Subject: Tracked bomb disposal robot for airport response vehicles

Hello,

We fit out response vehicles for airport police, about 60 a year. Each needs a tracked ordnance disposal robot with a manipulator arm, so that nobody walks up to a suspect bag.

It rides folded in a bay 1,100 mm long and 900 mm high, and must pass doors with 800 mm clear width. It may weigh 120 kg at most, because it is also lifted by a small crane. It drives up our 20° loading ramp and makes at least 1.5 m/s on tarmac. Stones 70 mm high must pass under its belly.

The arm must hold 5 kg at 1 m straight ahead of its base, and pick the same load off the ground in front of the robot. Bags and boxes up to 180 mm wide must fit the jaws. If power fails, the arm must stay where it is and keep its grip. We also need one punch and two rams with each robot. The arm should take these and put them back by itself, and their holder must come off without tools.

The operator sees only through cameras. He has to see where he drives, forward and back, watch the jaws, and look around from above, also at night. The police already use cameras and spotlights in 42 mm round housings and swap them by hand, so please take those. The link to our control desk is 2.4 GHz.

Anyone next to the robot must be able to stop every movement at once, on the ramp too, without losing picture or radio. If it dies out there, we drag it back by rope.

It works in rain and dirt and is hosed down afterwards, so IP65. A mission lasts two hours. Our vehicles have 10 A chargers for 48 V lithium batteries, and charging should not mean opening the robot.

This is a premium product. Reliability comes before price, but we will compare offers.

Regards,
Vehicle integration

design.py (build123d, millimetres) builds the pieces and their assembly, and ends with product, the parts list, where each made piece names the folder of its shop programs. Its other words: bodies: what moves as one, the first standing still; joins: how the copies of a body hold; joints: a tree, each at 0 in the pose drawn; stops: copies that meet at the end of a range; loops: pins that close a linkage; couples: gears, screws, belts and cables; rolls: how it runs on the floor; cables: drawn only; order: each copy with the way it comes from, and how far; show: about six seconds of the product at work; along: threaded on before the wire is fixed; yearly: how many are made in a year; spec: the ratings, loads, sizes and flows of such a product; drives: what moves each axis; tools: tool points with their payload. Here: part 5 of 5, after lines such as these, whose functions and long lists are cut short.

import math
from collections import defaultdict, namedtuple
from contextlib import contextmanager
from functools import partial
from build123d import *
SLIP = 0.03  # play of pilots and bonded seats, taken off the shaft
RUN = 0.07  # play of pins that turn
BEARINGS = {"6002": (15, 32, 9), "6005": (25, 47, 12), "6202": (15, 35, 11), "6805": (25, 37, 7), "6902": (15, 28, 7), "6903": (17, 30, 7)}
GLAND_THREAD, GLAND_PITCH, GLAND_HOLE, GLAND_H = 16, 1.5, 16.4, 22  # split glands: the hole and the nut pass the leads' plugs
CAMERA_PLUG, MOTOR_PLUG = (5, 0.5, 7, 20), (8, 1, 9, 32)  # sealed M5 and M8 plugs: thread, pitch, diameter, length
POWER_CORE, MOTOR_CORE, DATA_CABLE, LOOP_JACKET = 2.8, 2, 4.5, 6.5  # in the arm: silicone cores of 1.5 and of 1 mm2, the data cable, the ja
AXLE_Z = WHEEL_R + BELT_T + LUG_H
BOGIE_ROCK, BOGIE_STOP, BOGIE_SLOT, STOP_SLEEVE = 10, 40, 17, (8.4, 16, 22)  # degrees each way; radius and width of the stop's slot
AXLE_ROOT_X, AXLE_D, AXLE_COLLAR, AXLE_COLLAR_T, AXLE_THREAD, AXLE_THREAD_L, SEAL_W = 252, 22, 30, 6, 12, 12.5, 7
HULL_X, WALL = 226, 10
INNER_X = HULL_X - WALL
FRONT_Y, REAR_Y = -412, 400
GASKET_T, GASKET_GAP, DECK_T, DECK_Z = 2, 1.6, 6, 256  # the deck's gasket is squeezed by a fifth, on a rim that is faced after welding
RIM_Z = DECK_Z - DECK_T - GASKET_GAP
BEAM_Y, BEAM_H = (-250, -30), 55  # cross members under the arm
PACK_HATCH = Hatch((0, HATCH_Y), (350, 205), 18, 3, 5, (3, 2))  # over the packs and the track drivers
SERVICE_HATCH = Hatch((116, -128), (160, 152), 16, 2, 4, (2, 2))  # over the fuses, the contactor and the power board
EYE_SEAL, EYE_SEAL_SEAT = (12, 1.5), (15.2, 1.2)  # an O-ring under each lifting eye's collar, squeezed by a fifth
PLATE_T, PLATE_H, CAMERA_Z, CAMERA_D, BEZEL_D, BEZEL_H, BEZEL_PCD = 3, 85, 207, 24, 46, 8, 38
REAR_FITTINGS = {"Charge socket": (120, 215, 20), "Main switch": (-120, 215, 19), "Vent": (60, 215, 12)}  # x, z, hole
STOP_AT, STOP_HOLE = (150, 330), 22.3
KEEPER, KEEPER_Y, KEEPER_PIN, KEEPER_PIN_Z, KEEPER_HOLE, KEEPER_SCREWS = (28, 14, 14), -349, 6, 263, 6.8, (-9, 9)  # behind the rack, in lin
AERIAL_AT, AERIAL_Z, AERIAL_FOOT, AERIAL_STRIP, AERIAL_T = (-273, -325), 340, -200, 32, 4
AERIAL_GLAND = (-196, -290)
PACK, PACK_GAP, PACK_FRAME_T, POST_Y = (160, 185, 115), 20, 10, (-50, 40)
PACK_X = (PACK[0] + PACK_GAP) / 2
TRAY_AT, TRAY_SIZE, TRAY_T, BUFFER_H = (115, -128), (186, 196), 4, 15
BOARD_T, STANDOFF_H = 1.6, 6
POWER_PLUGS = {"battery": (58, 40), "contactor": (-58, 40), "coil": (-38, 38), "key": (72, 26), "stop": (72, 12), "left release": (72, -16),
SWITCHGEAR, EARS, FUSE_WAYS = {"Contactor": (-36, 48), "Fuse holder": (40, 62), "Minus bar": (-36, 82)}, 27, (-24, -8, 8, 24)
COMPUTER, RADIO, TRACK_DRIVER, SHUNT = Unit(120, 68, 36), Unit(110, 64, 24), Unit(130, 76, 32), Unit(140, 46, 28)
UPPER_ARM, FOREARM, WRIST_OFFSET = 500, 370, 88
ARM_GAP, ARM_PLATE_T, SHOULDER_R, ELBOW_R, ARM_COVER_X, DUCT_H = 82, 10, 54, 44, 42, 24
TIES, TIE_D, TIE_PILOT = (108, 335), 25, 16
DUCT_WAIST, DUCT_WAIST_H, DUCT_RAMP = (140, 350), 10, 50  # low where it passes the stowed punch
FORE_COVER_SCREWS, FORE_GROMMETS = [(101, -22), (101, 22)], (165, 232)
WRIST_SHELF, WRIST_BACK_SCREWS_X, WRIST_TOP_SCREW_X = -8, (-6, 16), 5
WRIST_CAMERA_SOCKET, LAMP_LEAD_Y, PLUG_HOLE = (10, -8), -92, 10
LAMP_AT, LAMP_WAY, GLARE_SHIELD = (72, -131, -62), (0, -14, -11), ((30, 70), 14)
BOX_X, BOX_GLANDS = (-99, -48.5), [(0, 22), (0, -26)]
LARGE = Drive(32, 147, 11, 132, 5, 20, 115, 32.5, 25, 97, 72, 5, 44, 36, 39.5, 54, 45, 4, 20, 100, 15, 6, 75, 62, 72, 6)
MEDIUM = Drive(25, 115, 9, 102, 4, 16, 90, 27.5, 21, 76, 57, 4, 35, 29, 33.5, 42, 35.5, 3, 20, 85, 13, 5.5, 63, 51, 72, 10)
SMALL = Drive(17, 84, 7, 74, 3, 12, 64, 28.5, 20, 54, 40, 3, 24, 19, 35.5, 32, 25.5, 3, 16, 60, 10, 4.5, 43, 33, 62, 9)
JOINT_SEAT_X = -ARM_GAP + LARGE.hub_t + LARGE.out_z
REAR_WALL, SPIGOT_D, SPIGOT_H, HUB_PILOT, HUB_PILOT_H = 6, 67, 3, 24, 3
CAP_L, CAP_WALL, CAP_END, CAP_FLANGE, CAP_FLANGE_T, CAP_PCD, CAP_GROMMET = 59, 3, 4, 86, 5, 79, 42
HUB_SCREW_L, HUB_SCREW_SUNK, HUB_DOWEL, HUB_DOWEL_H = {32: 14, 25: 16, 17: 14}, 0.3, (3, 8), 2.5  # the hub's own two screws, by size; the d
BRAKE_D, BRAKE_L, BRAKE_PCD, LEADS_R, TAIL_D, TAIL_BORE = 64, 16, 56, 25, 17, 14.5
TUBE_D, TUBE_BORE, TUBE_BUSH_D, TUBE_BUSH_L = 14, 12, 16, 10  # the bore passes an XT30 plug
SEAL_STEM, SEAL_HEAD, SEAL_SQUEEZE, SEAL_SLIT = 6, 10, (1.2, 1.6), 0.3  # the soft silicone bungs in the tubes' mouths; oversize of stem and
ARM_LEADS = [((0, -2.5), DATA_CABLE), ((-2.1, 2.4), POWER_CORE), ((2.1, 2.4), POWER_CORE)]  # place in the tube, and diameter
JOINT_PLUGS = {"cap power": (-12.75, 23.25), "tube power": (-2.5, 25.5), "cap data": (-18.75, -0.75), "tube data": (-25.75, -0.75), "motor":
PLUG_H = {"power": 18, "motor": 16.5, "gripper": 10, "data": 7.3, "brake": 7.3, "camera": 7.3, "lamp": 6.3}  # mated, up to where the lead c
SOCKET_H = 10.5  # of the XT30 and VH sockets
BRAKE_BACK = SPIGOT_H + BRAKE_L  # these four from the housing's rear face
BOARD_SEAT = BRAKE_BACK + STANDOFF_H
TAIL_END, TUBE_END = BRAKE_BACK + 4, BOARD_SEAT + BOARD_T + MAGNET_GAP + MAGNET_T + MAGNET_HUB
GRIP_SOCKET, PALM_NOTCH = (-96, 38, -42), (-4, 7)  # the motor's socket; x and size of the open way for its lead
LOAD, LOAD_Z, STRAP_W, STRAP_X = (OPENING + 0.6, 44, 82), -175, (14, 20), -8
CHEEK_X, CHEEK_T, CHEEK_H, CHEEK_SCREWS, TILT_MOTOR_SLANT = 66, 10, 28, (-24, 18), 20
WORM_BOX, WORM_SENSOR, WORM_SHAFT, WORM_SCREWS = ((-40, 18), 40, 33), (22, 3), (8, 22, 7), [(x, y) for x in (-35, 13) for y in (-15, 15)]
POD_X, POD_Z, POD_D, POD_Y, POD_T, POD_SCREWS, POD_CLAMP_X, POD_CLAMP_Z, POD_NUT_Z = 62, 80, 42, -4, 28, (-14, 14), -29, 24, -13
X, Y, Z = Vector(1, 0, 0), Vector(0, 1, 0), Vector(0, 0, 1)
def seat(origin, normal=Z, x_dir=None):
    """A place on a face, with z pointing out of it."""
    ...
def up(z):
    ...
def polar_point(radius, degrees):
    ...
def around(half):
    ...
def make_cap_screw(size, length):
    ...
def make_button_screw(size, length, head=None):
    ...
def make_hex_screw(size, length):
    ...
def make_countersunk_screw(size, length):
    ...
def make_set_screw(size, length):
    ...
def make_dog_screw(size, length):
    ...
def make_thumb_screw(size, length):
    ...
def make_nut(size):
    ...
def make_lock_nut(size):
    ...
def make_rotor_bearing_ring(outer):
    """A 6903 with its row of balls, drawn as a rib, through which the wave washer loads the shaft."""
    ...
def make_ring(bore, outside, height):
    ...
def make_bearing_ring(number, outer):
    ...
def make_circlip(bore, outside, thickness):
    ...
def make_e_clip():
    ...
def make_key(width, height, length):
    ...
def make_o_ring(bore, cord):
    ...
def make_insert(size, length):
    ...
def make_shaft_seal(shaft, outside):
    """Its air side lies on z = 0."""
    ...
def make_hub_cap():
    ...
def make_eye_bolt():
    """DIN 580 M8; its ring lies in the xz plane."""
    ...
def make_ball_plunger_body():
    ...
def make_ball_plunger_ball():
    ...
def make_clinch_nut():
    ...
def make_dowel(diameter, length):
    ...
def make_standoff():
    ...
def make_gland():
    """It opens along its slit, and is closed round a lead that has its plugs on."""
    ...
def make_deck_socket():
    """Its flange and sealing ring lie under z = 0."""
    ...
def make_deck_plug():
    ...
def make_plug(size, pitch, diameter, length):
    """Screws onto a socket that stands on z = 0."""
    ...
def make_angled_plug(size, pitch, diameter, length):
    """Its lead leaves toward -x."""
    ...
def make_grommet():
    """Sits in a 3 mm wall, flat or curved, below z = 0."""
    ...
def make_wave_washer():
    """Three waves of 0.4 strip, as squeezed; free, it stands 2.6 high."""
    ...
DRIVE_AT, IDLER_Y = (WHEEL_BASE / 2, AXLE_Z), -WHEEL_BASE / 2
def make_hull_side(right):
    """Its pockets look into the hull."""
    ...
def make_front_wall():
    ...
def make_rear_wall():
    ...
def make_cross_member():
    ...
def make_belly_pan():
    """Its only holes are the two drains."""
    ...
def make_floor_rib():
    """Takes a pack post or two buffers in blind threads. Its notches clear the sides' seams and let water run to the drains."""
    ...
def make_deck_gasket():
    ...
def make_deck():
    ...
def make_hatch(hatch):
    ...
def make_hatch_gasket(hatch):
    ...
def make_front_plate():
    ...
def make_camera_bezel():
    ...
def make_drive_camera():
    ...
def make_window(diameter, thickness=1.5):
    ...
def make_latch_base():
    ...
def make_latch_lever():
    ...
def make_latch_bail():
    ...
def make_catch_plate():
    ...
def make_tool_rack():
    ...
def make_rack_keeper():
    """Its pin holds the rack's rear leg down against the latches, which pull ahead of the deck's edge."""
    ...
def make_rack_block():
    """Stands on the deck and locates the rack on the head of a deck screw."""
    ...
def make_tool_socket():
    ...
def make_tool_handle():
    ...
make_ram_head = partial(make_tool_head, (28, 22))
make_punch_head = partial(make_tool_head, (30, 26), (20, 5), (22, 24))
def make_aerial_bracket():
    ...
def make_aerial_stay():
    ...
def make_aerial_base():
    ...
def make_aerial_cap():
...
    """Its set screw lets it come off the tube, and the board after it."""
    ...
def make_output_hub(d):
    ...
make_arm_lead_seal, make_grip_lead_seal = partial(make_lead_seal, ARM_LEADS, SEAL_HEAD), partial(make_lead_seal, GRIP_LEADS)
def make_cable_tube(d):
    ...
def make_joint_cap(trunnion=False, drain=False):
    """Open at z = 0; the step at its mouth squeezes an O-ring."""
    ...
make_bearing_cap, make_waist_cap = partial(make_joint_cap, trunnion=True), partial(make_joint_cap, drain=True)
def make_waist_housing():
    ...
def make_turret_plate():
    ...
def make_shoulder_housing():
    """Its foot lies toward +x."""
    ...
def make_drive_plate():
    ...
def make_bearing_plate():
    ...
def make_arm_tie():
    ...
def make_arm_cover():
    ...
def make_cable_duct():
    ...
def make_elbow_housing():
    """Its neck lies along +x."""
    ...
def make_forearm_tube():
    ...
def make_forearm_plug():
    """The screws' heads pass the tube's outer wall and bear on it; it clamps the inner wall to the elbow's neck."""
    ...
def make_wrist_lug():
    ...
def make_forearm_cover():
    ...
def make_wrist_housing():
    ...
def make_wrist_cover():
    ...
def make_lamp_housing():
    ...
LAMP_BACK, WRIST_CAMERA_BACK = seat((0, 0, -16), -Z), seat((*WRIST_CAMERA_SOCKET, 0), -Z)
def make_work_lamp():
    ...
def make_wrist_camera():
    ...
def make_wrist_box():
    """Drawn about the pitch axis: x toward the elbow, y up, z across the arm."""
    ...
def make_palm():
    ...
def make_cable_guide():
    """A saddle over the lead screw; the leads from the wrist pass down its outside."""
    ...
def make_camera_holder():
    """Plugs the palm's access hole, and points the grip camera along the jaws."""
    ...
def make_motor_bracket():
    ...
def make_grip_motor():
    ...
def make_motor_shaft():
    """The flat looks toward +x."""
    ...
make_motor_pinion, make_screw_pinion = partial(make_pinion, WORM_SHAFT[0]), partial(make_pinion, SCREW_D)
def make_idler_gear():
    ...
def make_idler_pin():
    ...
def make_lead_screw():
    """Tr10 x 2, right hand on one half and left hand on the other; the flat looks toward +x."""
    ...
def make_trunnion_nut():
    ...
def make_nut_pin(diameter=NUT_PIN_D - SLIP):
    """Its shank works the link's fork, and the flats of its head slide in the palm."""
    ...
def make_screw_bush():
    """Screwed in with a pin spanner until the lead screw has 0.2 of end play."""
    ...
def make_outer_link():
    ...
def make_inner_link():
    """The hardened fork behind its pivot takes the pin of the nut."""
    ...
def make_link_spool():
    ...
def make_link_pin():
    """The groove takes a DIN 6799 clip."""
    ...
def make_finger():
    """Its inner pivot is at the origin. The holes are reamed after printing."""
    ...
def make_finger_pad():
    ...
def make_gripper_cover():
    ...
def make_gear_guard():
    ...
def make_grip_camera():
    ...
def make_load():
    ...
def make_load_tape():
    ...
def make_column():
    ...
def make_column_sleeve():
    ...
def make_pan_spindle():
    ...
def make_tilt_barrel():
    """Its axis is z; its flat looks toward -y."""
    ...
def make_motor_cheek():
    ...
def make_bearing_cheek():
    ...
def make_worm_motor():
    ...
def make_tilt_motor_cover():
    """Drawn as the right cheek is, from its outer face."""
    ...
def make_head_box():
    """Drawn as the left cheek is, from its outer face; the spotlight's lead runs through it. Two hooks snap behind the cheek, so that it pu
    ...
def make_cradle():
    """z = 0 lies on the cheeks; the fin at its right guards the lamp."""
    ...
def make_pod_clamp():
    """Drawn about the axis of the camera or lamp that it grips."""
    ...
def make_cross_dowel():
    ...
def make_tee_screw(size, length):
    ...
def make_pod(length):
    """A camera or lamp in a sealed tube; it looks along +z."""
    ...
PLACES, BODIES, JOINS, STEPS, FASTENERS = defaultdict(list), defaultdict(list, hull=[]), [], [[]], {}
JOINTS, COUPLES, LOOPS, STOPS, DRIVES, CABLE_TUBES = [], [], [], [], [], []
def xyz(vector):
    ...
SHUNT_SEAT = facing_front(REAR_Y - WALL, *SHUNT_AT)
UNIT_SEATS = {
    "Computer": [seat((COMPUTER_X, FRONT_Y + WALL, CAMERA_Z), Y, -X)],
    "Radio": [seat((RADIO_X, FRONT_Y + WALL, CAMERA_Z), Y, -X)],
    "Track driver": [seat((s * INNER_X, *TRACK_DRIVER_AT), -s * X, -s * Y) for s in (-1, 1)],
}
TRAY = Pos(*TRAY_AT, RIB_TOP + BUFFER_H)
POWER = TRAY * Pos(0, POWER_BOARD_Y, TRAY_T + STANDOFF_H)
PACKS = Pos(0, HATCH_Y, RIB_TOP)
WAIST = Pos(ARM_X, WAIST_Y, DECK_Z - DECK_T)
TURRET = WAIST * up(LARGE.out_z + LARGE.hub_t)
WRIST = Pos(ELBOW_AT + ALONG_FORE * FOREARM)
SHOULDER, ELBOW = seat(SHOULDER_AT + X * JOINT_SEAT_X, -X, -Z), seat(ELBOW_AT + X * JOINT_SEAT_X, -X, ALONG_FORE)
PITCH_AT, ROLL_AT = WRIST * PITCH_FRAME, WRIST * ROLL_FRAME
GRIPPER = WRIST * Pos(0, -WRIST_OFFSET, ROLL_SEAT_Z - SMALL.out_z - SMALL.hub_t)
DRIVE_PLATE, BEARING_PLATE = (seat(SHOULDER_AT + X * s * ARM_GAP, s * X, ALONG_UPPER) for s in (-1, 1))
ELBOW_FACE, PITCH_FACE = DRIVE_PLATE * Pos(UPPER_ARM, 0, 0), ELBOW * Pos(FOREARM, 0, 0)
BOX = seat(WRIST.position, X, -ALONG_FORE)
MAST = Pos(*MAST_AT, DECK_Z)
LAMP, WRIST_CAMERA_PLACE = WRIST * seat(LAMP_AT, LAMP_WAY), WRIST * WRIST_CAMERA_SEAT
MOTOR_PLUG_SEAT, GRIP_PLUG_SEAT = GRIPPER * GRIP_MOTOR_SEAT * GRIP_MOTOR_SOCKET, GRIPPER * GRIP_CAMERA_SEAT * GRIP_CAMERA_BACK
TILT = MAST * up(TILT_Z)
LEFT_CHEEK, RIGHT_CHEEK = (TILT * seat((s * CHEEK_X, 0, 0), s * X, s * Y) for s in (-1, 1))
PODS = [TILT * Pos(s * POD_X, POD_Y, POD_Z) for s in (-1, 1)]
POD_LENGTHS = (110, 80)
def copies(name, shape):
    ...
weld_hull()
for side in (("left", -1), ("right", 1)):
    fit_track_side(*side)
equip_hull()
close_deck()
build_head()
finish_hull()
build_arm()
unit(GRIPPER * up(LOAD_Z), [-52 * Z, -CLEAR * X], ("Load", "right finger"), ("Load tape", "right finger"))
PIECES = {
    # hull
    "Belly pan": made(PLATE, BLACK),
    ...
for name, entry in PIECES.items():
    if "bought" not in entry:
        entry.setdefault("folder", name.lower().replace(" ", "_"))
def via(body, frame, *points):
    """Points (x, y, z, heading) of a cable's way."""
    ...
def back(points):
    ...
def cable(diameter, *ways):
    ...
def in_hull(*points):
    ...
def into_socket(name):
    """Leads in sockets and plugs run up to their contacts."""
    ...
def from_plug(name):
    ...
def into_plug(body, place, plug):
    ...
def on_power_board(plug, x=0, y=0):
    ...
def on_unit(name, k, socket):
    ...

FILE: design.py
def hull_cables():
    def on_tray(name, *point):
        return via("hull", TRAY * Pos(*SWITCHGEAR[name], TRAY_T), point)

    board_way, right_way, left_way, charge_way = (on_tray("Fuse holder", 15, y, 30, -Z) for y in FUSE_WAYS)
    plus_bar, (minus_right, minus_left) = on_tray("Fuse holder", -15, FUSE_WAYS[1], 30, -Z), (on_tray("Minus bar", x, 0, 30, -Z) for x in (15, -15))
    switch_in, switch_out, arm_in, arm_out = (on_tray("Contactor", x, y, 60, -Z) for y in (8, -8) for x in (9, -9))
    coil = on_tray("Contactor", 0, -20, 40, Y)
    rear = {name: in_hull((x, REAR_Y - 28, z, -Y)) for name, (x, z, _) in REAR_FITTINGS.items()}
    lane = INNER_X - 20  # between the packs and the hull's sides

    def forward(s, z):
        return in_hull((s * lane, 240, z + 6, -Y), (s * lane, 60, z + 6, -Y), (s * lane, -5, 185, (0, -1, -0.3)))

    charge_lane = rear["Charge socket"] + in_hull((125, 300, 225, (0.4, -1, 0))) + forward(1, 230)

    def from_pack(s, pole):
        return via("hull", PACKS, (s * PACK_X + 5 * pole, -84, PACK[2] + 5, -Y))

    def slot(x, slant):
        """Through the rear cross member."""
        return in_hull((x, BEAM_Y[1], RIM_Z - 34, slant))

    cables = [
        cable(7, from_pack(1, 1), slot(135, (0.8, -1, -0.2)), right_way),
        cable(7, from_pack(-1, 1), in_hull((-50, 0, 225, (1, -0.1, 0)), (100, -6, 218, (1, -0.2, 0))), slot(146, (1, -1, -0.25)), left_way),
        cable(7, from_pack(1, -1), in_hull((88, -2, 208, (0.1, -1, -1.2)), (92, -30, 184, (0.1, -1, -0.8))), minus_right),
        cable(7, from_pack(-1, -1), in_hull((-60, -6, 200, (1, -0.3, -0.5)), (35, -40, 184, (1, -0.2, 0))), minus_left),
        cable(7, back(plus_bar), in_hull((140, -74, 189, Z), (114, -73, 214, -X)), switch_in),
        cable(4, back(board_way), in_hull((170, -103, 172, -Y)), back(on_power_board("battery", -3.6))),
        cable(4, back(minus_right), in_hull((120, -58, 183, (1, -0.6, 0)), (165, -100, 177, (1, -1.2, -0.4))), back(on_power_board("battery", 3.6))),
        cable(3.5, back(arm_in), in_hull((74, -102, 207, (-1, -1, 0))), back(on_power_board("contactor", 3.6))),
        cable(3.5, back(arm_out), in_hull((62, -102, 205, (-0.6, -1, 0))), back(on_power_board("contactor", -3.6))),
        cable(3, on_power_board("coil"), coil),
        cable(2, on_power_board("coil", 4), in_hull((78, -112, 195, (0, 0.3, 1)), (74, -90, 212, (-0.2, 1, 0))), switch_out),
        cable(4, on_power_board("computer"), in_hull((165, -250, 175, -Y), (145, -320, 215, (0, -1, 0.4))), back(on_unit("Computer", 0, -1))),
        cable(4, on_unit("Computer", 0, 1), in_hull((20, -335, 223, -X), (-25, -345, 223, -X)), back(on_unit("Radio", 0, -1))),
        cable(3, in_hull((0, FRONT_Y + 31, CAMERA_Z, Y), (30, -338, 212, (1, 0.2, 0.1))), back(on_unit("Computer", 0, 1))),
        cable(3, in_hull((0, REAR_Y - 34, CAMERA_Z, -Y), (-60, 320, 228, (-1, -0.5, 0))), forward(-1, 236), in_hull((-lane, -230, 175, -Y), (-100, -310, 185, X), (40, -325, 200, (1, -0.2, 0.3))), back(on_unit("Computer", 0, 1))),
        cable(3, on_power_board("pan"), in_hull((70, -250, 177, (-0.3, -1, 0.2)), (36, -290, 215, (0, -0.5, 1))), via("hull", MAST, (-92, 0, -DECK_T - WORM_BOX[2] / 2, X))),
        cable(5, in_hull((STOP_AT[0], STOP_AT[1] - 9, DECK_Z - 32, -Y)), forward(1, 236), in_hull((lane, -100, 180, -Y)), back(on_power_board("stop"))),
        cable(4, rear["Main switch"], forward(-1, 230), in_hull((-140, -42, 160, (1, -0.2, 0)), (150, -20, 160, X), (198, -90, 172, -Y)), back(on_power_board("key"))),
        cable(4, charge_lane, in_hull((180, -30, 176, (-1, -1, -0.6))), charge_way),
        cable(4, charge_lane, in_hull((130, -36, 180, (-1, -0.3, 0))), minus_right),
        cable(4, on_unit("Radio", 0, 1), in_hull((-165, -325, 210, (-1, 1, -0.3)), (-190, -295, 218, (-0.5, 0.4, 1)), (*AERIAL_GLAND, DECK_Z - 14, Z), (*AERIAL_GLAND, DECK_Z + GLAND_H + 2, Z), (-222, -298, 312, (-1, -0.4, 0.3)), (-256, -315, 316, (-1, -0.6, 0)), (*AERIAL_AT, AERIAL_Z - 9, Z))),
    ]
    for k, s in enumerate((-1, 1)):
        def socket(along, aside=0):
            return via("hull", UNIT_SEATS["Track driver"][k], (-s * (along * TRACK_DRIVER.length / 3 + aside), TRACK_DRIVER.width / 4 + 5, TRACK_DRIVER.height - 3, Y))

        supply = in_hull((s * 187, 30, 215, (0, 1, 0.9)), (s * 187, 66, 238, Y)) + back(socket(-1))
        signals = in_hull((s * 200, 70, 240, Y), (s * 190, 115, 236, (0, 1, -0.4))) + back(socket(0))
        across = in_hull((150, 10, 168, -X), (-150, 10, 168, -X), (-200, 40, 205, (0, 0.6, 1))) * (s < 0)
        cables += [
            cable(6, back(switch_out), slot(108, (1, 1, -0.1)) if s > 0 else slot(30, (-1, 1, -0.1)), in_hull((s * 150, -6, 204, (s, 0.2, -0.1))), supply),
            cable(6, back(minus_right if s > 0 else minus_left), in_hull((116, -32, 181, (1, 0.6, 0.2)) if s > 0 else (38, -34, 181, (-1, 0.4, 0.1)), (s * 145, -14, 186, (s, 0.3, 0.1))), supply),
            cable(3, on_power_board("right release" if s > 0 else "left release"), in_hull((206, -140, 172, Y), (206, -40, 172, Y)), across, signals),
            *[cable(diameter, socket(1, o), in_hull((s * 187, 198 + o, 240, Y), (s * 170, 228 + o, 212, (-s, 0.3, -1)), (s * (112 - o), 222 + o, 170, (-s, 0, -0.6)), (s * (HULL_X - 129 - o), DRIVE_AT[0] - 54, AXLE_Z, Y)))
              for diameter, o in ((4, -7), (4, -2.5), (4, 2), (5, 7))],
            cable(3, on_unit("Computer", 0, 0), in_hull((100 + 40 * s, -310, 190, (s, 1, -0.4)), (s * 200, -230, 180, Y), (s * 200, -20, 180, Y)), signals),
        ]
        cables += [
            cable(4, socket(-1, 10 + o), in_hull((-180 + o, 115, 232, (0.4, 1, 0)), (-150 + o, 260, 228, Y), (-162 + o, 340, 224, (0, 1, -0.3))), via("hull", SHUNT_SEAT, (o - SHUNT.length / 3, SHUNT.width / 4 + 5, SHUNT.height - 3, -Y)))
            for o in around(2.2) if s < 0
        ]
    return cables


def head_cables():
    """Each hangs in a loop that lets the head pan through its range."""
    box, cover = LEFT_CHEEK * up(CHEEK_T), RIGHT_CHEEK * up(CHEEK_T)
    camera, lamp = (via("tilt", pod, (0, length - 24, 0, -Y)) for pod, length in zip(PODS, POD_LENGTHS))
    return [
        cable(5, on_power_board("spotlight"), into_socket("Spotlight")),
        cable(5, on_power_board("tilt"), into_socket("Tilt")),
        cable(5, on_unit("Computer", 0, -1), in_hull((165, -335, 205, (1, 1, -0.5)), (198, -296, 200, (0.2, 1, 0))), into_socket("Zoom")),
        cable(5, from_plug("Spotlight"), via("hull", MAST, (-56, 74, 75, Z), (-60, 50, 102, -Y), (-66, 24, 70, (0, -0.3, -1)), (-72, -8, 45, -Y), (-98, -32, 88, (-0.3, 0.3, 1))),
              via("tilt", box, (0, -34, 9, Y), (0, -6, 9, Y), (-20, 14, 9, -X), (-34, 14, 9, -X)), via("tilt", TILT, (-45, 70, 14, (1, 0.3, 0)), (35, 88, 45, (1, 0.3, 0.7)), (POD_X, 78, 76, (0.1, -1, 0.4))), lamp),
        cable(5, from_plug("Tilt"), via("hull", MAST, (40, 74, 75, (0.3, 0, 1)), (62, 50, 100, (0.7, -1, 0)), (84, 24, 70, (0.3, -0.3, -1)), (90, -8, 48, -Y), (72, -40, 88, (-0.3, 0, 1))),
              via("tilt", cover, (-14, -30, 18, (1, 3, 0)), (-11, -20, 18, (1, 3, 0)))),
        cable(5, from_plug("Zoom"), via("hull", MAST, (54, 30, 50, Z), (52, 12, 70, -Y), (50, -12, 45, (0, -0.5, -1)), (46, -36, 26, -Y), (42, -58, 55, Z), (36, -46, 115, (-0.6, 0.1, 1))),
              via("tilt", TILT, (6, -48, 5, (-0.3, 0, 1)), (0, -46, 52, (0, 0.4, 1)), (0, -5, 78, Y), (-4, 90, 82, Y), (-36, 122, POD_Z, -X)), camera),
    ]


def arm_cables():
    joints = {"waist": (LARGE, WAIST, "hull"), "shoulder": (LARGE, SHOULDER, "turret"), "elbow": (MEDIUM, ELBOW, "forearm"), "pitch": (SMALL, PITCH_AT, "wrist"), "roll": (SMALL, ROLL_AT, "wrist")}

    def in_cap(joint, *points):
        d, frame, body = joints[joint]
        return via(body, frame * seat((0, 0, -d.length), -Z, X), *points)

    def socket(plug, pin=(0, 0)):
        return Vector(*JOINT_PLUGS[plug], BOARD_SEAT + BOARD_T + PLUG_H[plug.split()[-1]]) + Vector(pin)

    def plugged(start):
        """The lead's run inside a tall plug, from the top of the board's socket."""
        top = BOARD_SEAT + BOARD_T + SOCKET_H
        return [(start.X, start.Y, top, Z)] * (start.Z > top) + [(*start, Z)]

    def arch(start, foot, diameter):
        """From a plug on the board, over and down again."""
        span = Vector(*foot, start.Z) - start
        level, bend = max(start.Z, TUBE_END), span.normalized() * min(3.02 * diameter, span.length / 2 - 0.2)
        crest = [(*(Vector(*at, level + bend.length) + way), span) for at, way in ((tuple(start)[:2], bend), (foot, -bend))]
        return [*plugged(start), *crest, (*foot, level, -Z)]

    def to_grommet(joint, start, diameter, side, lift=0):
        """From a plug on the board out through the cap."""
        inside, outside = (Vector(r, side, CAP_GROMMET + lift) for r in (31, 40))
        way = Vector(1, (side - start.Y) / 40, 0).normalized()
        return in_cap(joint, *plugged(start), (*(start + 3.02 * diameter * (way + Z)), way), (*inside, X), (*outside, X))

    def to_tube(joint, start, diameter, side):
        """From a plug on the board into the tube that runs through the joint."""
        return in_cap(joint, *arch(start, (-side, 0), diameter), (-side, 0, TUBE_END - 10, -Z))

    cables = []
    for joint, (d, frame, body) in joints.items():
        for pin, angle in ((3.96, 90), (0, -30), (-3.96, 210)):
            x, y = polar_point(1.25, angle)
            winding, floor = Vector(max(LEADS_R, d.gap_d / 2 + 1.5) + x, -y, stack_z(d) - d.winding + 1), Vector(LEADS_R + x, -y, 2 - d.length)
            cables.append(cable(MOTOR_CORE, via(body, frame, (*winding, (3 * (floor.X - winding.X), 0, floor.Z - winding.Z)), (*floor, -Z)), in_cap(joint, (LEADS_R + x, y, BOARD_SEAT, Z)),
                                back(in_cap(joint, *arch(socket("motor", (0, pin)), (LEADS_R + 2 + x, 2.5 + y), MOTOR_CORE)))))
        cables.append(cable(1.5, in_cap(joint, (LEADS_R - 2.5, 1, BRAKE_BACK - 6, Z)), back(in_cap(joint, *arch(socket("brake"), (LEADS_R - 2.5, 1), 1.5)))))
    loops = {
        "power": [(110, 12, -112, (-0.7, 0.4, -1)), (72, 44, -165, (-1, 0.5, -1)), (34, 56, -190, -X), (3, 36, -160, (-0.3, -0.6, 1)), (*BOX_GLANDS[0], BOX_X[0] - 23, Z)],
        "data": [(128, -28, -118, (-0.4, -1, -0.3)), (88, -78, -128, (-1, -0.9, -0.1)), (40, -98, -138, (-1, 0, -0.3)), (3, -58, -150, (-0.2, 1, 0)), (*BOX_GLANDS[1], BOX_X[0] - 23, Z)],
    }
    sealed, level = HUB_PILOT_H + SEAL_HEAD, 26.5  # from a hub's face: the top of its seal, and where the leads have turned

    def from_tube(body, face, hole):
        return via(body, face, (*hole, HUB_PILOT_H - SEAL_STEM, Z), (*hole, sealed, Z))

    # Each lead: its hole in the seals and its diameter; its kind, its place beside the others, and its side of a plug with two pins.
    for (hole, diameter), (kind, o, pole) in zip(ARM_LEADS, (("data", -2.8, 0), ("power", 0.9, -1), ("power", 3.7, 1))):
        cap = {joint: to_grommet(joint, socket(f"cap {kind}", (2.5 * pole, 0)), diameter, o) for joint in joints}
        tube = {joint: to_tube(joint, socket(f"tube {kind}", (0, 2.5 * pole)), diameter, o) for joint in joints}
        pair, (*_, (x, y, _, _)) = BOX * Pos(0, pole * POWER_CORE / 2), loops[kind]
        gland, mouth = Vector(x, y, BOX_X[0] + 8), Vector(-hole[0], hole[1], JOINT_SEAT_X - sealed)
        chord = (mouth - gland).normalized()  # of the S that the lead makes in the wrist box
        cables += [
            cable(diameter, on_power_board(f"arm {kind}", 0, 2.5 * pole), via("hull", POWER, (-92, POWER_PLUGS[f"arm {kind}"][1] + 4 + o, 26, (-1, 0.2, 0))), back(cap["waist"])),
            cable(diameter, tube["waist"], from_tube("turret", TURRET, hole), via("turret", TURRET, (16, o, level, X), (48, o, level, X)), back(cap["shoulder"])),
            cable(diameter, tube["shoulder"], from_tube("upper arm", DRIVE_PLATE, hole),
                  via("upper arm", DRIVE_PLATE, (16, o, level, X), *[(s, o + math.copysign(9, o), ARM_PLATE_T + 3.5, X) for s in (TIES[0], DUCT_WAIST[1])], (UPPER_ARM - 16, o, level, X)),
                  back(from_tube("upper arm", ELBOW_FACE, hole)), back(tube["elbow"])),
            cable(diameter, cap["elbow"],
                  via("forearm", ELBOW, (100, -o, -96, (1, 0, 0.7)), (152, -o, -42, (0.6, 0, 1)), (FORE_GROMMETS[0], -o, 0, Z), (FORE_GROMMETS[0] + 15, -o, 15, X), (FORE_GROMMETS[1] - 15, -o, 10, X), (FORE_GROMMETS[1], -o, 25, Z)),
                  via("forearm", pair, *loops[kind], (*gland, Z), (*(gland + mouth) / 2, 2 * chord.Z * chord - Z)), back(from_tube("forearm", PITCH_FACE, hole)), back(tube["pitch"])),
            cable(diameter, cap["pitch"], via("wrist", WRIST, (80, -72 - o, 15, (-0.3, -1, 1)), (64, -88 - o, 36, (-1, -0.3, 0.6))), back(cap["roll"])),
        ]
    jackets = [cable(LOOP_JACKET, via("forearm", ELBOW, (FORE_GROMMETS[1], -o, 25, Z)), via("forearm", BOX, *loops[kind])) for kind, o in (("power", 2.3), ("data", -2.8))]
    return cables + jackets + [
        cable(2, to_grommet("roll", socket("camera"), 3, 0, 4.2), into_plug("wrist", WRIST_CAMERA_PLACE * WRIST_CAMERA_BACK, CAMERA_PLUG)),
        cable(3, to_grommet("roll", socket("lamp"), 3, 0, -4), via("wrist", WRIST, (68, LAMP_LEAD_Y, 15, -Z), (LAMP_AT[0], LAMP_LEAD_Y, WRIST_SHELF - 5, -Z)), into_plug("wrist", LAMP * LAMP_BACK, CAMERA_PLUG)),
        cable(3, to_tube("roll", socket("gripper"), 3, -2.3), via("gripper", GRIPPER, (0, 2.5, 3, -Z), (0, 2.5, -3, -Z), (0, 9.5, -19, -Z), (-3, 9.5, -33, -Z), (PALM_NOTCH[0], 19.5, -43, Y), (PALM_NOTCH[0], 27, -43, Y), (-15, 38, -43, -X)),
              into_plug("gripper", MOTOR_PLUG_SEAT, MOTOR_PLUG)),
        cable(2, to_tube("roll", socket("tube data"), 2, 2.3), via("gripper", GRIPPER, (0, -2.5, 3, -Z), (0, -2.5, -3, -Z), (-7, -8.5, -11, (-1, -0.6, -0.4)), (-17, -11, -20, -Z)), via("gripper", GRIP_PLUG_SEAT, (-CAMERA_PLUG[3] / 2, 0, CAMERA_PLUG[3] / 2 - 2.75, X), (0, 0, CAMERA_PLUG[0] - 0.5, (1, 0, -1)))),
    ]


CABLES = hull_cables() + head_cables() + arm_cables()

if __name__ == "__main__":
    assembly = Compound(children=[
        *copies("Belly pan", make_belly_pan()),  # Belly pan
        *copies("Front wall", make_front_wall()),  # Front wall
        *copies("Rear wall", make_rear_wall()),  # Rear wall
        *copies("Left hull side", make_hull_side(False)),  # Left hull side
        *copies("Right hull side", make_hull_side(True)),  # Right hull side
        *copies("Cross member", make_cross_member()),  # Cross member
        *copies("Floor rib", make_floor_rib()),  # Floor rib
        *copies("Deck gasket", make_deck_gasket()),  # Deck gasket
        *copies("Deck", make_deck()),  # Deck

        *copies("Hatch gasket", make_hatch_gasket(PACK_HATCH)),  # Hatch gasket
        *copies("Service gasket", make_hatch_gasket(SERVICE_HATCH)),  # Service gasket
        *copies("Drain nut", make_clinch_nut()),  # Drain nut
        *copies("Drain plug", make_button_screw(8, 10)),  # Drain plug
        *copies("Eye bolt", make_eye_bolt()),  # Eye bolt
        *copies("Eye seal", make_o_ring(*EYE_SEAL)),  # Eye seal
        *copies("Hatch", make_hatch(PACK_HATCH)),  # Hatch
        *copies("Service hatch", make_hatch(SERVICE_HATCH)),  # Service hatch
        *copies("Front plate", make_front_plate()),  # Front plate
        *copies("Camera bezel", make_camera_bezel()),  # Camera bezel
        *copies("Drive camera", make_drive_camera()),  # Drive camera
        *copies("Drive camera window", make_window(16)),  # Drive camera window
        *copies("Latch base", make_latch_base()),  # Latch base
        *copies("Latch lever", make_latch_lever()),  # Latch lever
        *copies("Latch bail", make_latch_bail()),  # Latch bail
        *copies("Latch screw", make_button_screw(4, 12)),  # Latch screw
        *copies("Catch plate", make_catch_plate()),  # Catch plate
        *copies("Tool rack", make_tool_rack()),  # Tool rack
        *copies("Rack block", make_rack_block()),  # Rack block
        *copies("Rack keeper", make_rack_keeper()),  # Rack keeper
        *copies("Keeper pin", make_dowel(KEEPER_PIN, 20)),  # Keeper pin
        *copies("Rack bolt", make_cap_screw(6, 16)),  # Rack bolt
        *copies("Tool socket", make_tool_socket()),  # Tool socket
        *copies("Tool handle", make_tool_handle()),  # Tool handle
        *copies("Punch head", make_punch_head()),  # Punch head
        *copies("Ram head", make_ram_head()),  # Ram head
        *copies("Ball plunger body", make_ball_plunger_body()),  # Ball plunger body
        *copies("Ball plunger ball", make_ball_plunger_ball()),  # Ball plunger ball
        *copies("Aerial bracket", make_aerial_bracket()),  # Aerial bracket
        *copies("Aerial stay", make_aerial_stay()),  # Aerial stay
        *copies("Aerial base", make_aerial_base()),  # Aerial base
        *copies("Aerial cap", make_aerial_cap()),  # Aerial cap
        *copies("Aerial nut", make_panel_nut(12, 3)),  # Aerial nut
        *copies("Cable gland", make_gland()),  # Cable gland
        *copies("Spotlight socket", make_deck_socket()),  # Spotlight socket
        *copies("Spotlight plug", make_deck_plug()),  # Spotlight plug
        *copies("Tilt socket", make_deck_socket()),  # Tilt socket
        *copies("Tilt plug", make_deck_plug()),  # Tilt plug
        *copies("Zoom socket", make_deck_socket()),  # Zoom socket
        *copies("Zoom plug", make_deck_plug()),  # Zoom plug
        *copies("Pack frame", make_pack_frame()),  # Pack frame
        *copies("Pack post", make_pack_post()),  # Pack post
        *copies("Pack clamp", make_pack_clamp()),  # Pack clamp
        *copies("Thumb screw M6", make_thumb_screw(6, 16)),  # Thumb screw M6
        *copies("Battery pack", make_battery_pack()),  # Battery pack
        *copies("Power tray", make_power_tray()),  # Power tray
        *copies("Rubber buffer", make_buffer()),  # Rubber buffer
        *copies("Standoff", make_standoff()),  # Standoff
        *copies("Power board", make_power_board()),  # Power board
        *copies("Contactor", make_contactor()),  # Contactor
        *copies("Fuse holder", make_fuse_holder()),  # Fuse holder
        *copies("Minus bar", make_minus_bar()),  # Minus bar
        *copies("Computer", make_unit(COMPUTER)),  # Computer
        *copies("Radio", make_unit(RADIO)),  # Radio
        *copies("Track driver", make_unit(TRACK_DRIVER)),  # Track driver
        *copies("Shunt regulator", make_unit(SHUNT)),  # Shunt regulator
        *copies("Charge socket", make_panel_fitting(20, 9, 24)),  # Charge socket
        *copies("Charge socket nut", make_panel_nut(20, 3)),  # Charge socket nut
        *copies("Main switch", make_panel_fitting(19, 6, 28)),  # Main switch
        *copies("Main switch nut", make_panel_nut(19, 3)),  # Main switch nut
        *copies("Vent", make_panel_fitting(12, 3, 15)),  # Vent
        *copies("Vent nut", make_panel_nut(12, 3)),  # Vent nut
        *copies("Stop button", make_stop_body()),  # Stop button
        *copies("Stop button head", make_stop_head()),  # Stop button head
        *copies("Stop button nut", make_panel_nut(22, 4)),  # Stop button nut
        *copies("Track", make_track()),  # Track
        *copies("Track cord", make_track_cord()),  # Track cord
        *copies("Guide horn", make_guide_horn()),  # Guide horn
        *copies("Track bolt", make_button_screw(6, 22, 19)),  # Track bolt
        *copies("Sprocket", make_sprocket()),  # Sprocket
        *copies("Idler", make_idler()),  # Idler
        *copies("Road wheel", make_road_wheel()),  # Road wheel
        *copies("Wheel seal", make_shaft_seal(AXLE_D, BEARINGS["6202"][1])),  # Wheel seal
        *copies("Hub cap", make_hub_cap()),  # Hub cap
        *copies("Wheel axle", make_wheel_axle()),  # Wheel axle
        *copies("Bore circlip", make_circlip(30.2, 37, 1.5)),  # Bore circlip
        *copies("Shaft circlip", make_circlip(14.3, 18.7, 1)),  # Shaft circlip
        *copies("Bogie", make_bogie()),  # Bogie
        *copies("Bogie bush", make_bogie_bush()),  # Bogie bush
        *copies("Bogie pin", make_bogie_pin()),  # Bogie pin
        *copies("Stop sleeve", make_ring(*STOP_SLEEVE)),  # Stop sleeve
        *copies("Idler slide", make_idler_slide()),  # Idler slide
        *copies("Jack block", make_jack_block()),  # Jack block
        *copies("Washer M8", make_ring(8.4, 24, 2)),  # Washer M8
        *copies("Washer M5", make_ring(5.3, 10, 1)),  # Washer M5
        *copies("Lock nut M4", make_lock_nut(4)),  # Lock nut M4
        *copies("Nut M8", make_nut(8)),  # Nut M8
        *copies("Track gearmotor", make_track_gearmotor()),  # Track gearmotor
        *copies("Track gearmotor output", make_track_gearmotor_output()),  # Track gearmotor output
        *copies("Drive hub", make_drive_hub()),  # Drive hub
        *copies("Hub circlip", make_circlip(40.7, 49.5, 1.75)),  # Hub circlip
        *copies("Drive shaft", make_drive_shaft()),  # Drive shaft
        *copies("Shaft seal", make_shaft_seal(30, BEARINGS["6005"][1])),  # Shaft seal
        *copies("Seal sleeve", make_seal_sleeve()),  # Seal sleeve
        *copies("Key 6", make_key(*DRIVE_KEYS[0][:3])),  # Key 6
        *copies("Key 8", make_key(*DRIVE_KEYS[1][:3])),  # Key 8
        *copies("End washer", make_end_washer()),  # End washer
        *copies("Reducer housing size 32", make_reducer_housing(LARGE)),  # Reducer housing size 32
        *copies("Reducer housing size 25", make_reducer_housing(MEDIUM)),  # Reducer housing size 25
        *copies("Reducer housing size 17", make_reducer_housing(SMALL)),  # Reducer housing size 17
        *copies("Reducer output size 32", make_reducer_output(LARGE)),  # Reducer output size 32
        *copies("Reducer output size 25", make_reducer_output(MEDIUM)),  # Reducer output size 25
        *copies("Reducer output size 17", make_reducer_output(SMALL)),  # Reducer output size 17
        *copies("Reducer input size 32", make_reducer_input(LARGE)),  # Reducer input size 32
        *copies("Reducer input size 25", make_reducer_input(MEDIUM)),  # Reducer input size 25
        *copies("Reducer input size 17", make_reducer_input(SMALL)),  # Reducer input size 17
        *copies("Stator size 32", make_stator(LARGE)),  # Stator size 32
        *copies("Stator size 25", make_stator(MEDIUM)),  # Stator size 25
        *copies("Stator size 17", make_stator(SMALL)),  # Stator size 17
        *copies("End winding size 32", make_end_winding(LARGE)),  # End winding size 32
        *copies("End winding size 25", make_end_winding(MEDIUM)),  # End winding size 25
        *copies("End winding size 17", make_end_winding(SMALL)),  # End winding size 17
        *copies("Rotor size 32", make_rotor(LARGE)),  # Rotor size 32
        *copies("Rotor size 25", make_rotor(MEDIUM)),  # Rotor size 25
        *copies("Rotor size 17", make_rotor(SMALL)),  # Rotor size 17
        *copies("Rotor shaft size 32", make_rotor_shaft(LARGE)),  # Rotor shaft size 32
        *copies("Rotor shaft size 25", make_rotor_shaft(MEDIUM)),  # Rotor shaft size 25
        *copies("Rotor shaft size 17", make_rotor_shaft(SMALL)),  # Rotor shaft size 17
        *copies("Output hub size 32", make_output_hub(LARGE)),  # Output hub size 32
        *copies("Output hub size 25", make_output_hub(MEDIUM)),  # Output hub size 25
        *copies("Output hub size 17", make_output_hub(SMALL)),  # Output hub size 17
        *copies("Cable tube", make_cable_tube(LARGE)),  # Cable tube
        *copies("Wrist cable tube", make_cable_tube(SMALL)),  # Wrist cable tube
        *copies("Tube bush", make_ring(TUBE_D + RUN - SLIP, TUBE_BUSH_D, TUBE_BUSH_L)),  # Tube bush
        *copies("Wave washer", make_wave_washer()),  # Wave washer
        *copies("Brake body", make_brake_body()),  # Brake body
        *copies("Brake disc", make_brake_disc()),  # Brake disc
        *copies("Brake hub", make_brake_hub()),  # Brake hub
        *copies("Dog screw", make_dog_screw(3, 4)),  # Dog screw
        *copies("Hub dowel", make_dowel(*HUB_DOWEL)),  # Hub dowel
        *copies("Arm lead seal", make_arm_lead_seal()),  # Arm lead seal
        *copies("Grip lead seal", make_grip_lead_seal()),  # Grip lead seal
        *copies("Rotor magnet ring", make_rotor_magnet()),  # Rotor magnet ring
        *copies("Output magnet ring", make_output_magnet()),  # Output magnet ring
        *copies("Ring screw", make_set_screw(3, 4)),  # Ring screw
        *copies("Joint board", make_joint_board()),  # Joint board
        *copies("Cap seal", make_o_ring(SPIGOT_D, 1.5)),  # Cap seal
        *copies("Joint cap", make_joint_cap()),  # Joint cap
        *copies("Bearing cap", make_bearing_cap()),  # Bearing cap
        *copies("Waist cap", make_waist_cap()),  # Waist cap
        *copies("Grommet", make_grommet()),  # Grommet
        *copies("Waist housing", make_waist_housing()),  # Waist housing
        *copies("Turret plate", make_turret_plate()),  # Turret plate
        *copies("Shoulder housing", make_shoulder_housing()),  # Shoulder housing
        *copies("Drive plate", make_drive_plate()),  # Drive plate
        *copies("Bearing plate", make_bearing_plate()),  # Bearing plate
        *copies("Arm tie", make_arm_tie()),  # Arm tie
        *copies("Left arm cover", make_arm_cover()),  # Left arm cover
        *copies("Right arm cover", make_arm_cover()),  # Right arm cover
        *copies("Cable duct", make_cable_duct()),  # Cable duct
        *copies("Elbow housing", make_elbow_housing()),  # Elbow housing
        *copies("Forearm tube", make_forearm_tube()),  # Forearm tube
        *copies("Forearm plug", make_forearm_plug()),  # Forearm plug
        *copies("Forearm cover", make_forearm_cover()),  # Forearm cover
        *copies("Wrist lug", make_wrist_lug()),  # Wrist lug
        *copies("Wrist box", make_wrist_box()),  # Wrist box
        *copies("Wrist housing", make_wrist_housing()),  # Wrist housing
        *copies("Wrist cover", make_wrist_cover()),  # Wrist cover
        *copies("Lamp housing", make_lamp_housing()),  # Lamp housing
        *copies("Insert M4", make_insert(4, 8)),  # Insert M4
        *copies("Insert M6", make_insert(6, 10)),  # Insert M6
        *copies("Gland nut", make_panel_nut(GLAND_THREAD, 4)),  # Gland nut
        *copies("Camera plug", make_plug(*CAMERA_PLUG)),  # Camera plug
        *copies("Work lamp", make_work_lamp()),  # Work lamp
        *copies("Wrist camera", make_wrist_camera()),  # Wrist camera
        *copies("Wrist camera window", make_window(22)),  # Wrist camera window
        *copies("Wrist camera light", make_window(8)),  # Wrist camera light
        *copies("Palm", make_palm()),  # Palm
        *copies("Motor plug", make_plug(*MOTOR_PLUG)),  # Motor plug
        *copies("Angled camera plug", make_angled_plug(*CAMERA_PLUG)),  # Angled camera plug
        *copies("Cable guide", make_cable_guide()),  # Cable guide
        *copies("Camera holder", make_camera_holder()),  # Camera holder
        *copies("Thumb screw M4", make_thumb_screw(4, 8)),  # Thumb screw M4
        *copies("Grip camera", make_grip_camera()),  # Grip camera
        *copies("Grip camera window", make_window(14)),  # Grip camera window
        *copies("Lead screw", make_lead_screw()),  # Lead screw
        *copies("Trunnion nut", make_trunnion_nut()),  # Trunnion nut
        *copies("Nut pin", make_nut_pin()),  # Nut pin
        *copies("Screw bush", make_screw_bush()),  # Screw bush
        *copies("Screw pinion", make_screw_pinion()),  # Screw pinion
        *copies("Motor pinion", make_motor_pinion()),  # Motor pinion
        *copies("Idler gear", make_idler_gear()),  # Idler gear
        *copies("Idler pin", make_idler_pin()),  # Idler pin
        *copies("Motor bracket", make_motor_bracket()),  # Motor bracket
        *copies("Grip gearmotor", make_grip_motor()),  # Grip gearmotor
        *copies("Grip gearmotor shaft", make_motor_shaft()),  # Grip gearmotor shaft
        *copies("Inner link", make_inner_link()),  # Inner link
        *copies("Outer link", make_outer_link()),  # Outer link
        *copies("Link spool", make_link_spool()),  # Link spool
        *copies("Link pin", make_link_pin()),  # Link pin
        *copies("Pin clip", make_e_clip()),  # Pin clip
        *copies("Finger", make_finger()),  # Finger
        *copies("Finger pad", make_finger_pad()),  # Finger pad
        *copies("Gripper cover", make_gripper_cover()),  # Gripper cover
        *copies("Gear guard", make_gear_guard()),  # Gear guard
        *copies("Load", make_load()),  # Load
        *copies("Load tape", make_load_tape()),  # Load tape
        *copies("Worm gearmotor", make_worm_motor()),  # Worm gearmotor
        *copies("Worm gearmotor shaft", make_motor_shaft()),  # Worm gearmotor shaft
        *copies("Column", make_column()),  # Column
        *copies("Column sleeve", make_column_sleeve()),  # Column sleeve
        *copies("Pan spindle", make_pan_spindle()),  # Pan spindle
        *copies("Tilt barrel", make_tilt_barrel()),  # Tilt barrel
        *copies("Motor cheek", make_motor_cheek()),  # Motor cheek
        *copies("Bearing cheek", make_bearing_cheek()),  # Bearing cheek
        *copies("Tilt motor cover", make_tilt_motor_cover()),  # Tilt motor cover
        *copies("Head box", make_head_box()),  # Head box
        *copies("Cradle", make_cradle()),  # Cradle
        *copies("Pod clamp", make_pod_clamp()),  # Pod clamp
        *copies("Cross dowel", make_cross_dowel()),  # Cross dowel
        *copies("Tee screw", make_tee_screw(5, 45)),  # Tee screw
        *copies("Zoom camera", make_pod(POD_LENGTHS[0])),  # Zoom camera
        *copies("Zoom camera window", make_window(POD_D - 4, 2)),  # Zoom camera window
        *copies("Spotlight", make_pod(POD_LENGTHS[1])),  # Spotlight
        *copies("Spotlight window", make_window(POD_D - 4, 2)),  # Spotlight window
        *copies("Bearing 6002 inner", make_bearing_ring("6002", False)),  # Bearing 6002 inner
        *copies("Bearing 6002 outer", make_bearing_ring("6002", True)),  # Bearing 6002 outer
        *copies("Bearing 6005 inner", make_bearing_ring("6005", False)),  # Bearing 6005 inner
        *copies("Bearing 6005 outer", make_bearing_ring("6005", True)),  # Bearing 6005 outer
        *copies("Bearing 6202 inner", make_bearing_ring("6202", False)),  # Bearing 6202 inner
        *copies("Bearing 6202 outer", make_bearing_ring("6202", True)),  # Bearing 6202 outer
        *copies("Bearing 6805 inner", make_bearing_ring("6805", False)),  # Bearing 6805 inner
        *copies("Bearing 6805 outer", make_bearing_ring("6805", True)),  # Bearing 6805 outer
        *copies("Bearing 6902 inner", make_bearing_ring("6902", False)),  # Bearing 6902 inner
        *copies("Bearing 6902 outer", make_bearing_ring("6902", True)),  # Bearing 6902 outer
        *copies("Bearing 6903 inner", make_rotor_bearing_ring(False)),  # Bearing 6903 inner
        *copies("Bearing 6903 outer", make_rotor_bearing_ring(True)),  # Bearing 6903 outer
        *copies("Button screw M3x8", make_button_screw(3, 8)),  # Button screw M3x8
        *copies("Button screw M3x10", make_button_screw(3, 10)),  # Button screw M3x10
        *copies("Button screw M3x16", make_button_screw(3, 16)),  # Button screw M3x16
        *copies("Button screw M3x20", make_button_screw(3, 20)),  # Button screw M3x20
        *copies("Button screw M4x8", make_button_screw(4, 8)),  # Button screw M4x8
        *copies("Button screw M4x10", make_button_screw(4, 10)),  # Button screw M4x10
        *copies("Button screw M4x12", make_button_screw(4, 12)),  # Button screw M4x12
        *copies("Button screw M5x8", make_button_screw(5, 8)),  # Button screw M5x8
        *copies("Button screw M5x10", make_button_screw(5, 10)),  # Button screw M5x10
        *copies("Button screw M5x20", make_button_screw(5, 20)),  # Button screw M5x20
        *copies("Button screw M6x10", make_button_screw(6, 10)),  # Button screw M6x10
        *copies("Button screw M6x20", make_button_screw(6, 20)),  # Button screw M6x20
        *copies("Button screw M6x40", make_button_screw(6, 40)),  # Button screw M6x40
        *copies("Button screw M8x25", make_button_screw(8, 25)),  # Button screw M8x25
        *copies("Cap screw M3x6", make_cap_screw(3, 6)),  # Cap screw M3x6
        *copies("Cap screw M3x10", make_cap_screw(3, 10)),  # Cap screw M3x10
        *copies("Cap screw M3x12", make_cap_screw(3, 12)),  # Cap screw M3x12
        *copies("Cap screw M3x16", make_cap_screw(3, 16)),  # Cap screw M3x16
        *copies("Cap screw M3x20", make_cap_screw(3, 20)),  # Cap screw M3x20
        *copies("Cap screw M4x8", make_cap_screw(4, 8)),  # Cap screw M4x8
        *copies("Cap screw M4x10", make_cap_screw(4, 10)),  # Cap screw M4x10
        *copies("Cap screw M4x12", make_cap_screw(4, 12)),  # Cap screw M4x12
        *copies("Cap screw M4x16", make_cap_screw(4, 16)),  # Cap screw M4x16
        *copies("Cap screw M4x20", make_cap_screw(4, 20)),  # Cap screw M4x20
        *copies("Cap screw M4x25", make_cap_screw(4, 25)),  # Cap screw M4x25
        *copies("Cap screw M5x14", make_cap_screw(5, 14)),  # Cap screw M5x14
        *copies("Cap screw M5x20", make_cap_screw(5, 20)),  # Cap screw M5x20
        *copies("Cap screw M5x25", make_cap_screw(5, 25)),  # Cap screw M5x25
        *copies("Cap screw M6x16", make_cap_screw(6, 16)),  # Cap screw M6x16
        *copies("Cap screw M6x30", make_cap_screw(6, 30)),  # Cap screw M6x30
        *copies("Cap screw M8x20", make_cap_screw(8, 20)),  # Cap screw M8x20
        *copies("Cap screw M8x25", make_cap_screw(8, 25)),  # Cap screw M8x25
        *copies("Cap screw M8x30", make_cap_screw(8, 30)),  # Cap screw M8x30
        *copies("Countersunk screw M3x14", make_countersunk_screw(3, 14)),  # Countersunk screw M3x14
        *copies("Countersunk screw M4x12", make_countersunk_screw(4, 12)),  # Countersunk screw M4x12
        *copies("Countersunk screw M4x16", make_countersunk_screw(4, 16)),  # Countersunk screw M4x16
        *copies("Countersunk screw M5x14", make_countersunk_screw(5, 14)),  # Countersunk screw M5x14
        *copies("Countersunk screw M5x16", make_countersunk_screw(5, 16)),  # Countersunk screw M5x16
        *copies("Countersunk screw M6x16", make_countersunk_screw(6, 16)),  # Countersunk screw M6x16
        *copies("Hex screw M8x60", make_hex_screw(8, 60)),  # Hex screw M8x60
        *copies("Set screw M3x5", make_set_screw(3, 5)),  # Set screw M3x5
        *copies("Set screw M4x4", make_set_screw(4, 4)),  # Set screw M4x4
        *copies("Set screw M4x5", make_set_screw(4, 5)),  # Set screw M4x5
        *copies("Set screw M4x8", make_set_screw(4, 8)),  # Set screw M4x8
        *copies("Set screw M8x8", make_set_screw(8, 8)),  # Set screw M8x8
    ])

product = {
    "name": "Tracked ordnance disposal robot",
    "yearly": 60,
    "pieces": PIECES,
    "bodies": BODIES,
    "joins": JOINS,
    "joints": JOINTS,
    "stops": STOPS,
    "loops": LOOPS,
    "couples": COUPLES,
    "drives": DRIVES,
    "tools": [{"on": "Palm-1", "at": xyz((GRIPPER * up(LOAD_Z)).position), "payload_kg": 5}],
    "rolls": {"along": [0, -1, 0], "wheels": [["left track", "Sprocket-1"], ["right track", "Sprocket-2"]]},
    "cables": CABLES,  # finished leads, whose plugs pass the tubes, grommets and the holes of the split glands; the grommets are then sealed with silicone
    "order": STEPS[0],
    "show": [
        {"move": {"roll": 300}, "seconds": 1},
        {"move": {"waist": -12, "shoulder": -6, "elbow": 6}, "seconds": 0.6},
        {"move": {"shoulder": 0, "elbow": 45, "pitch": 0, "pan": -30}, "seconds": 1},
        {"move": {"shoulder": 105, "elbow": 57, "pitch": 48, "tilt": -30, "wrist roll": 90}, "seconds": 2},
        {"move": {"grip": 900}, "seconds": 0.8},
    ],
    "spec": {"grams": 100000, "volts": 48},
}
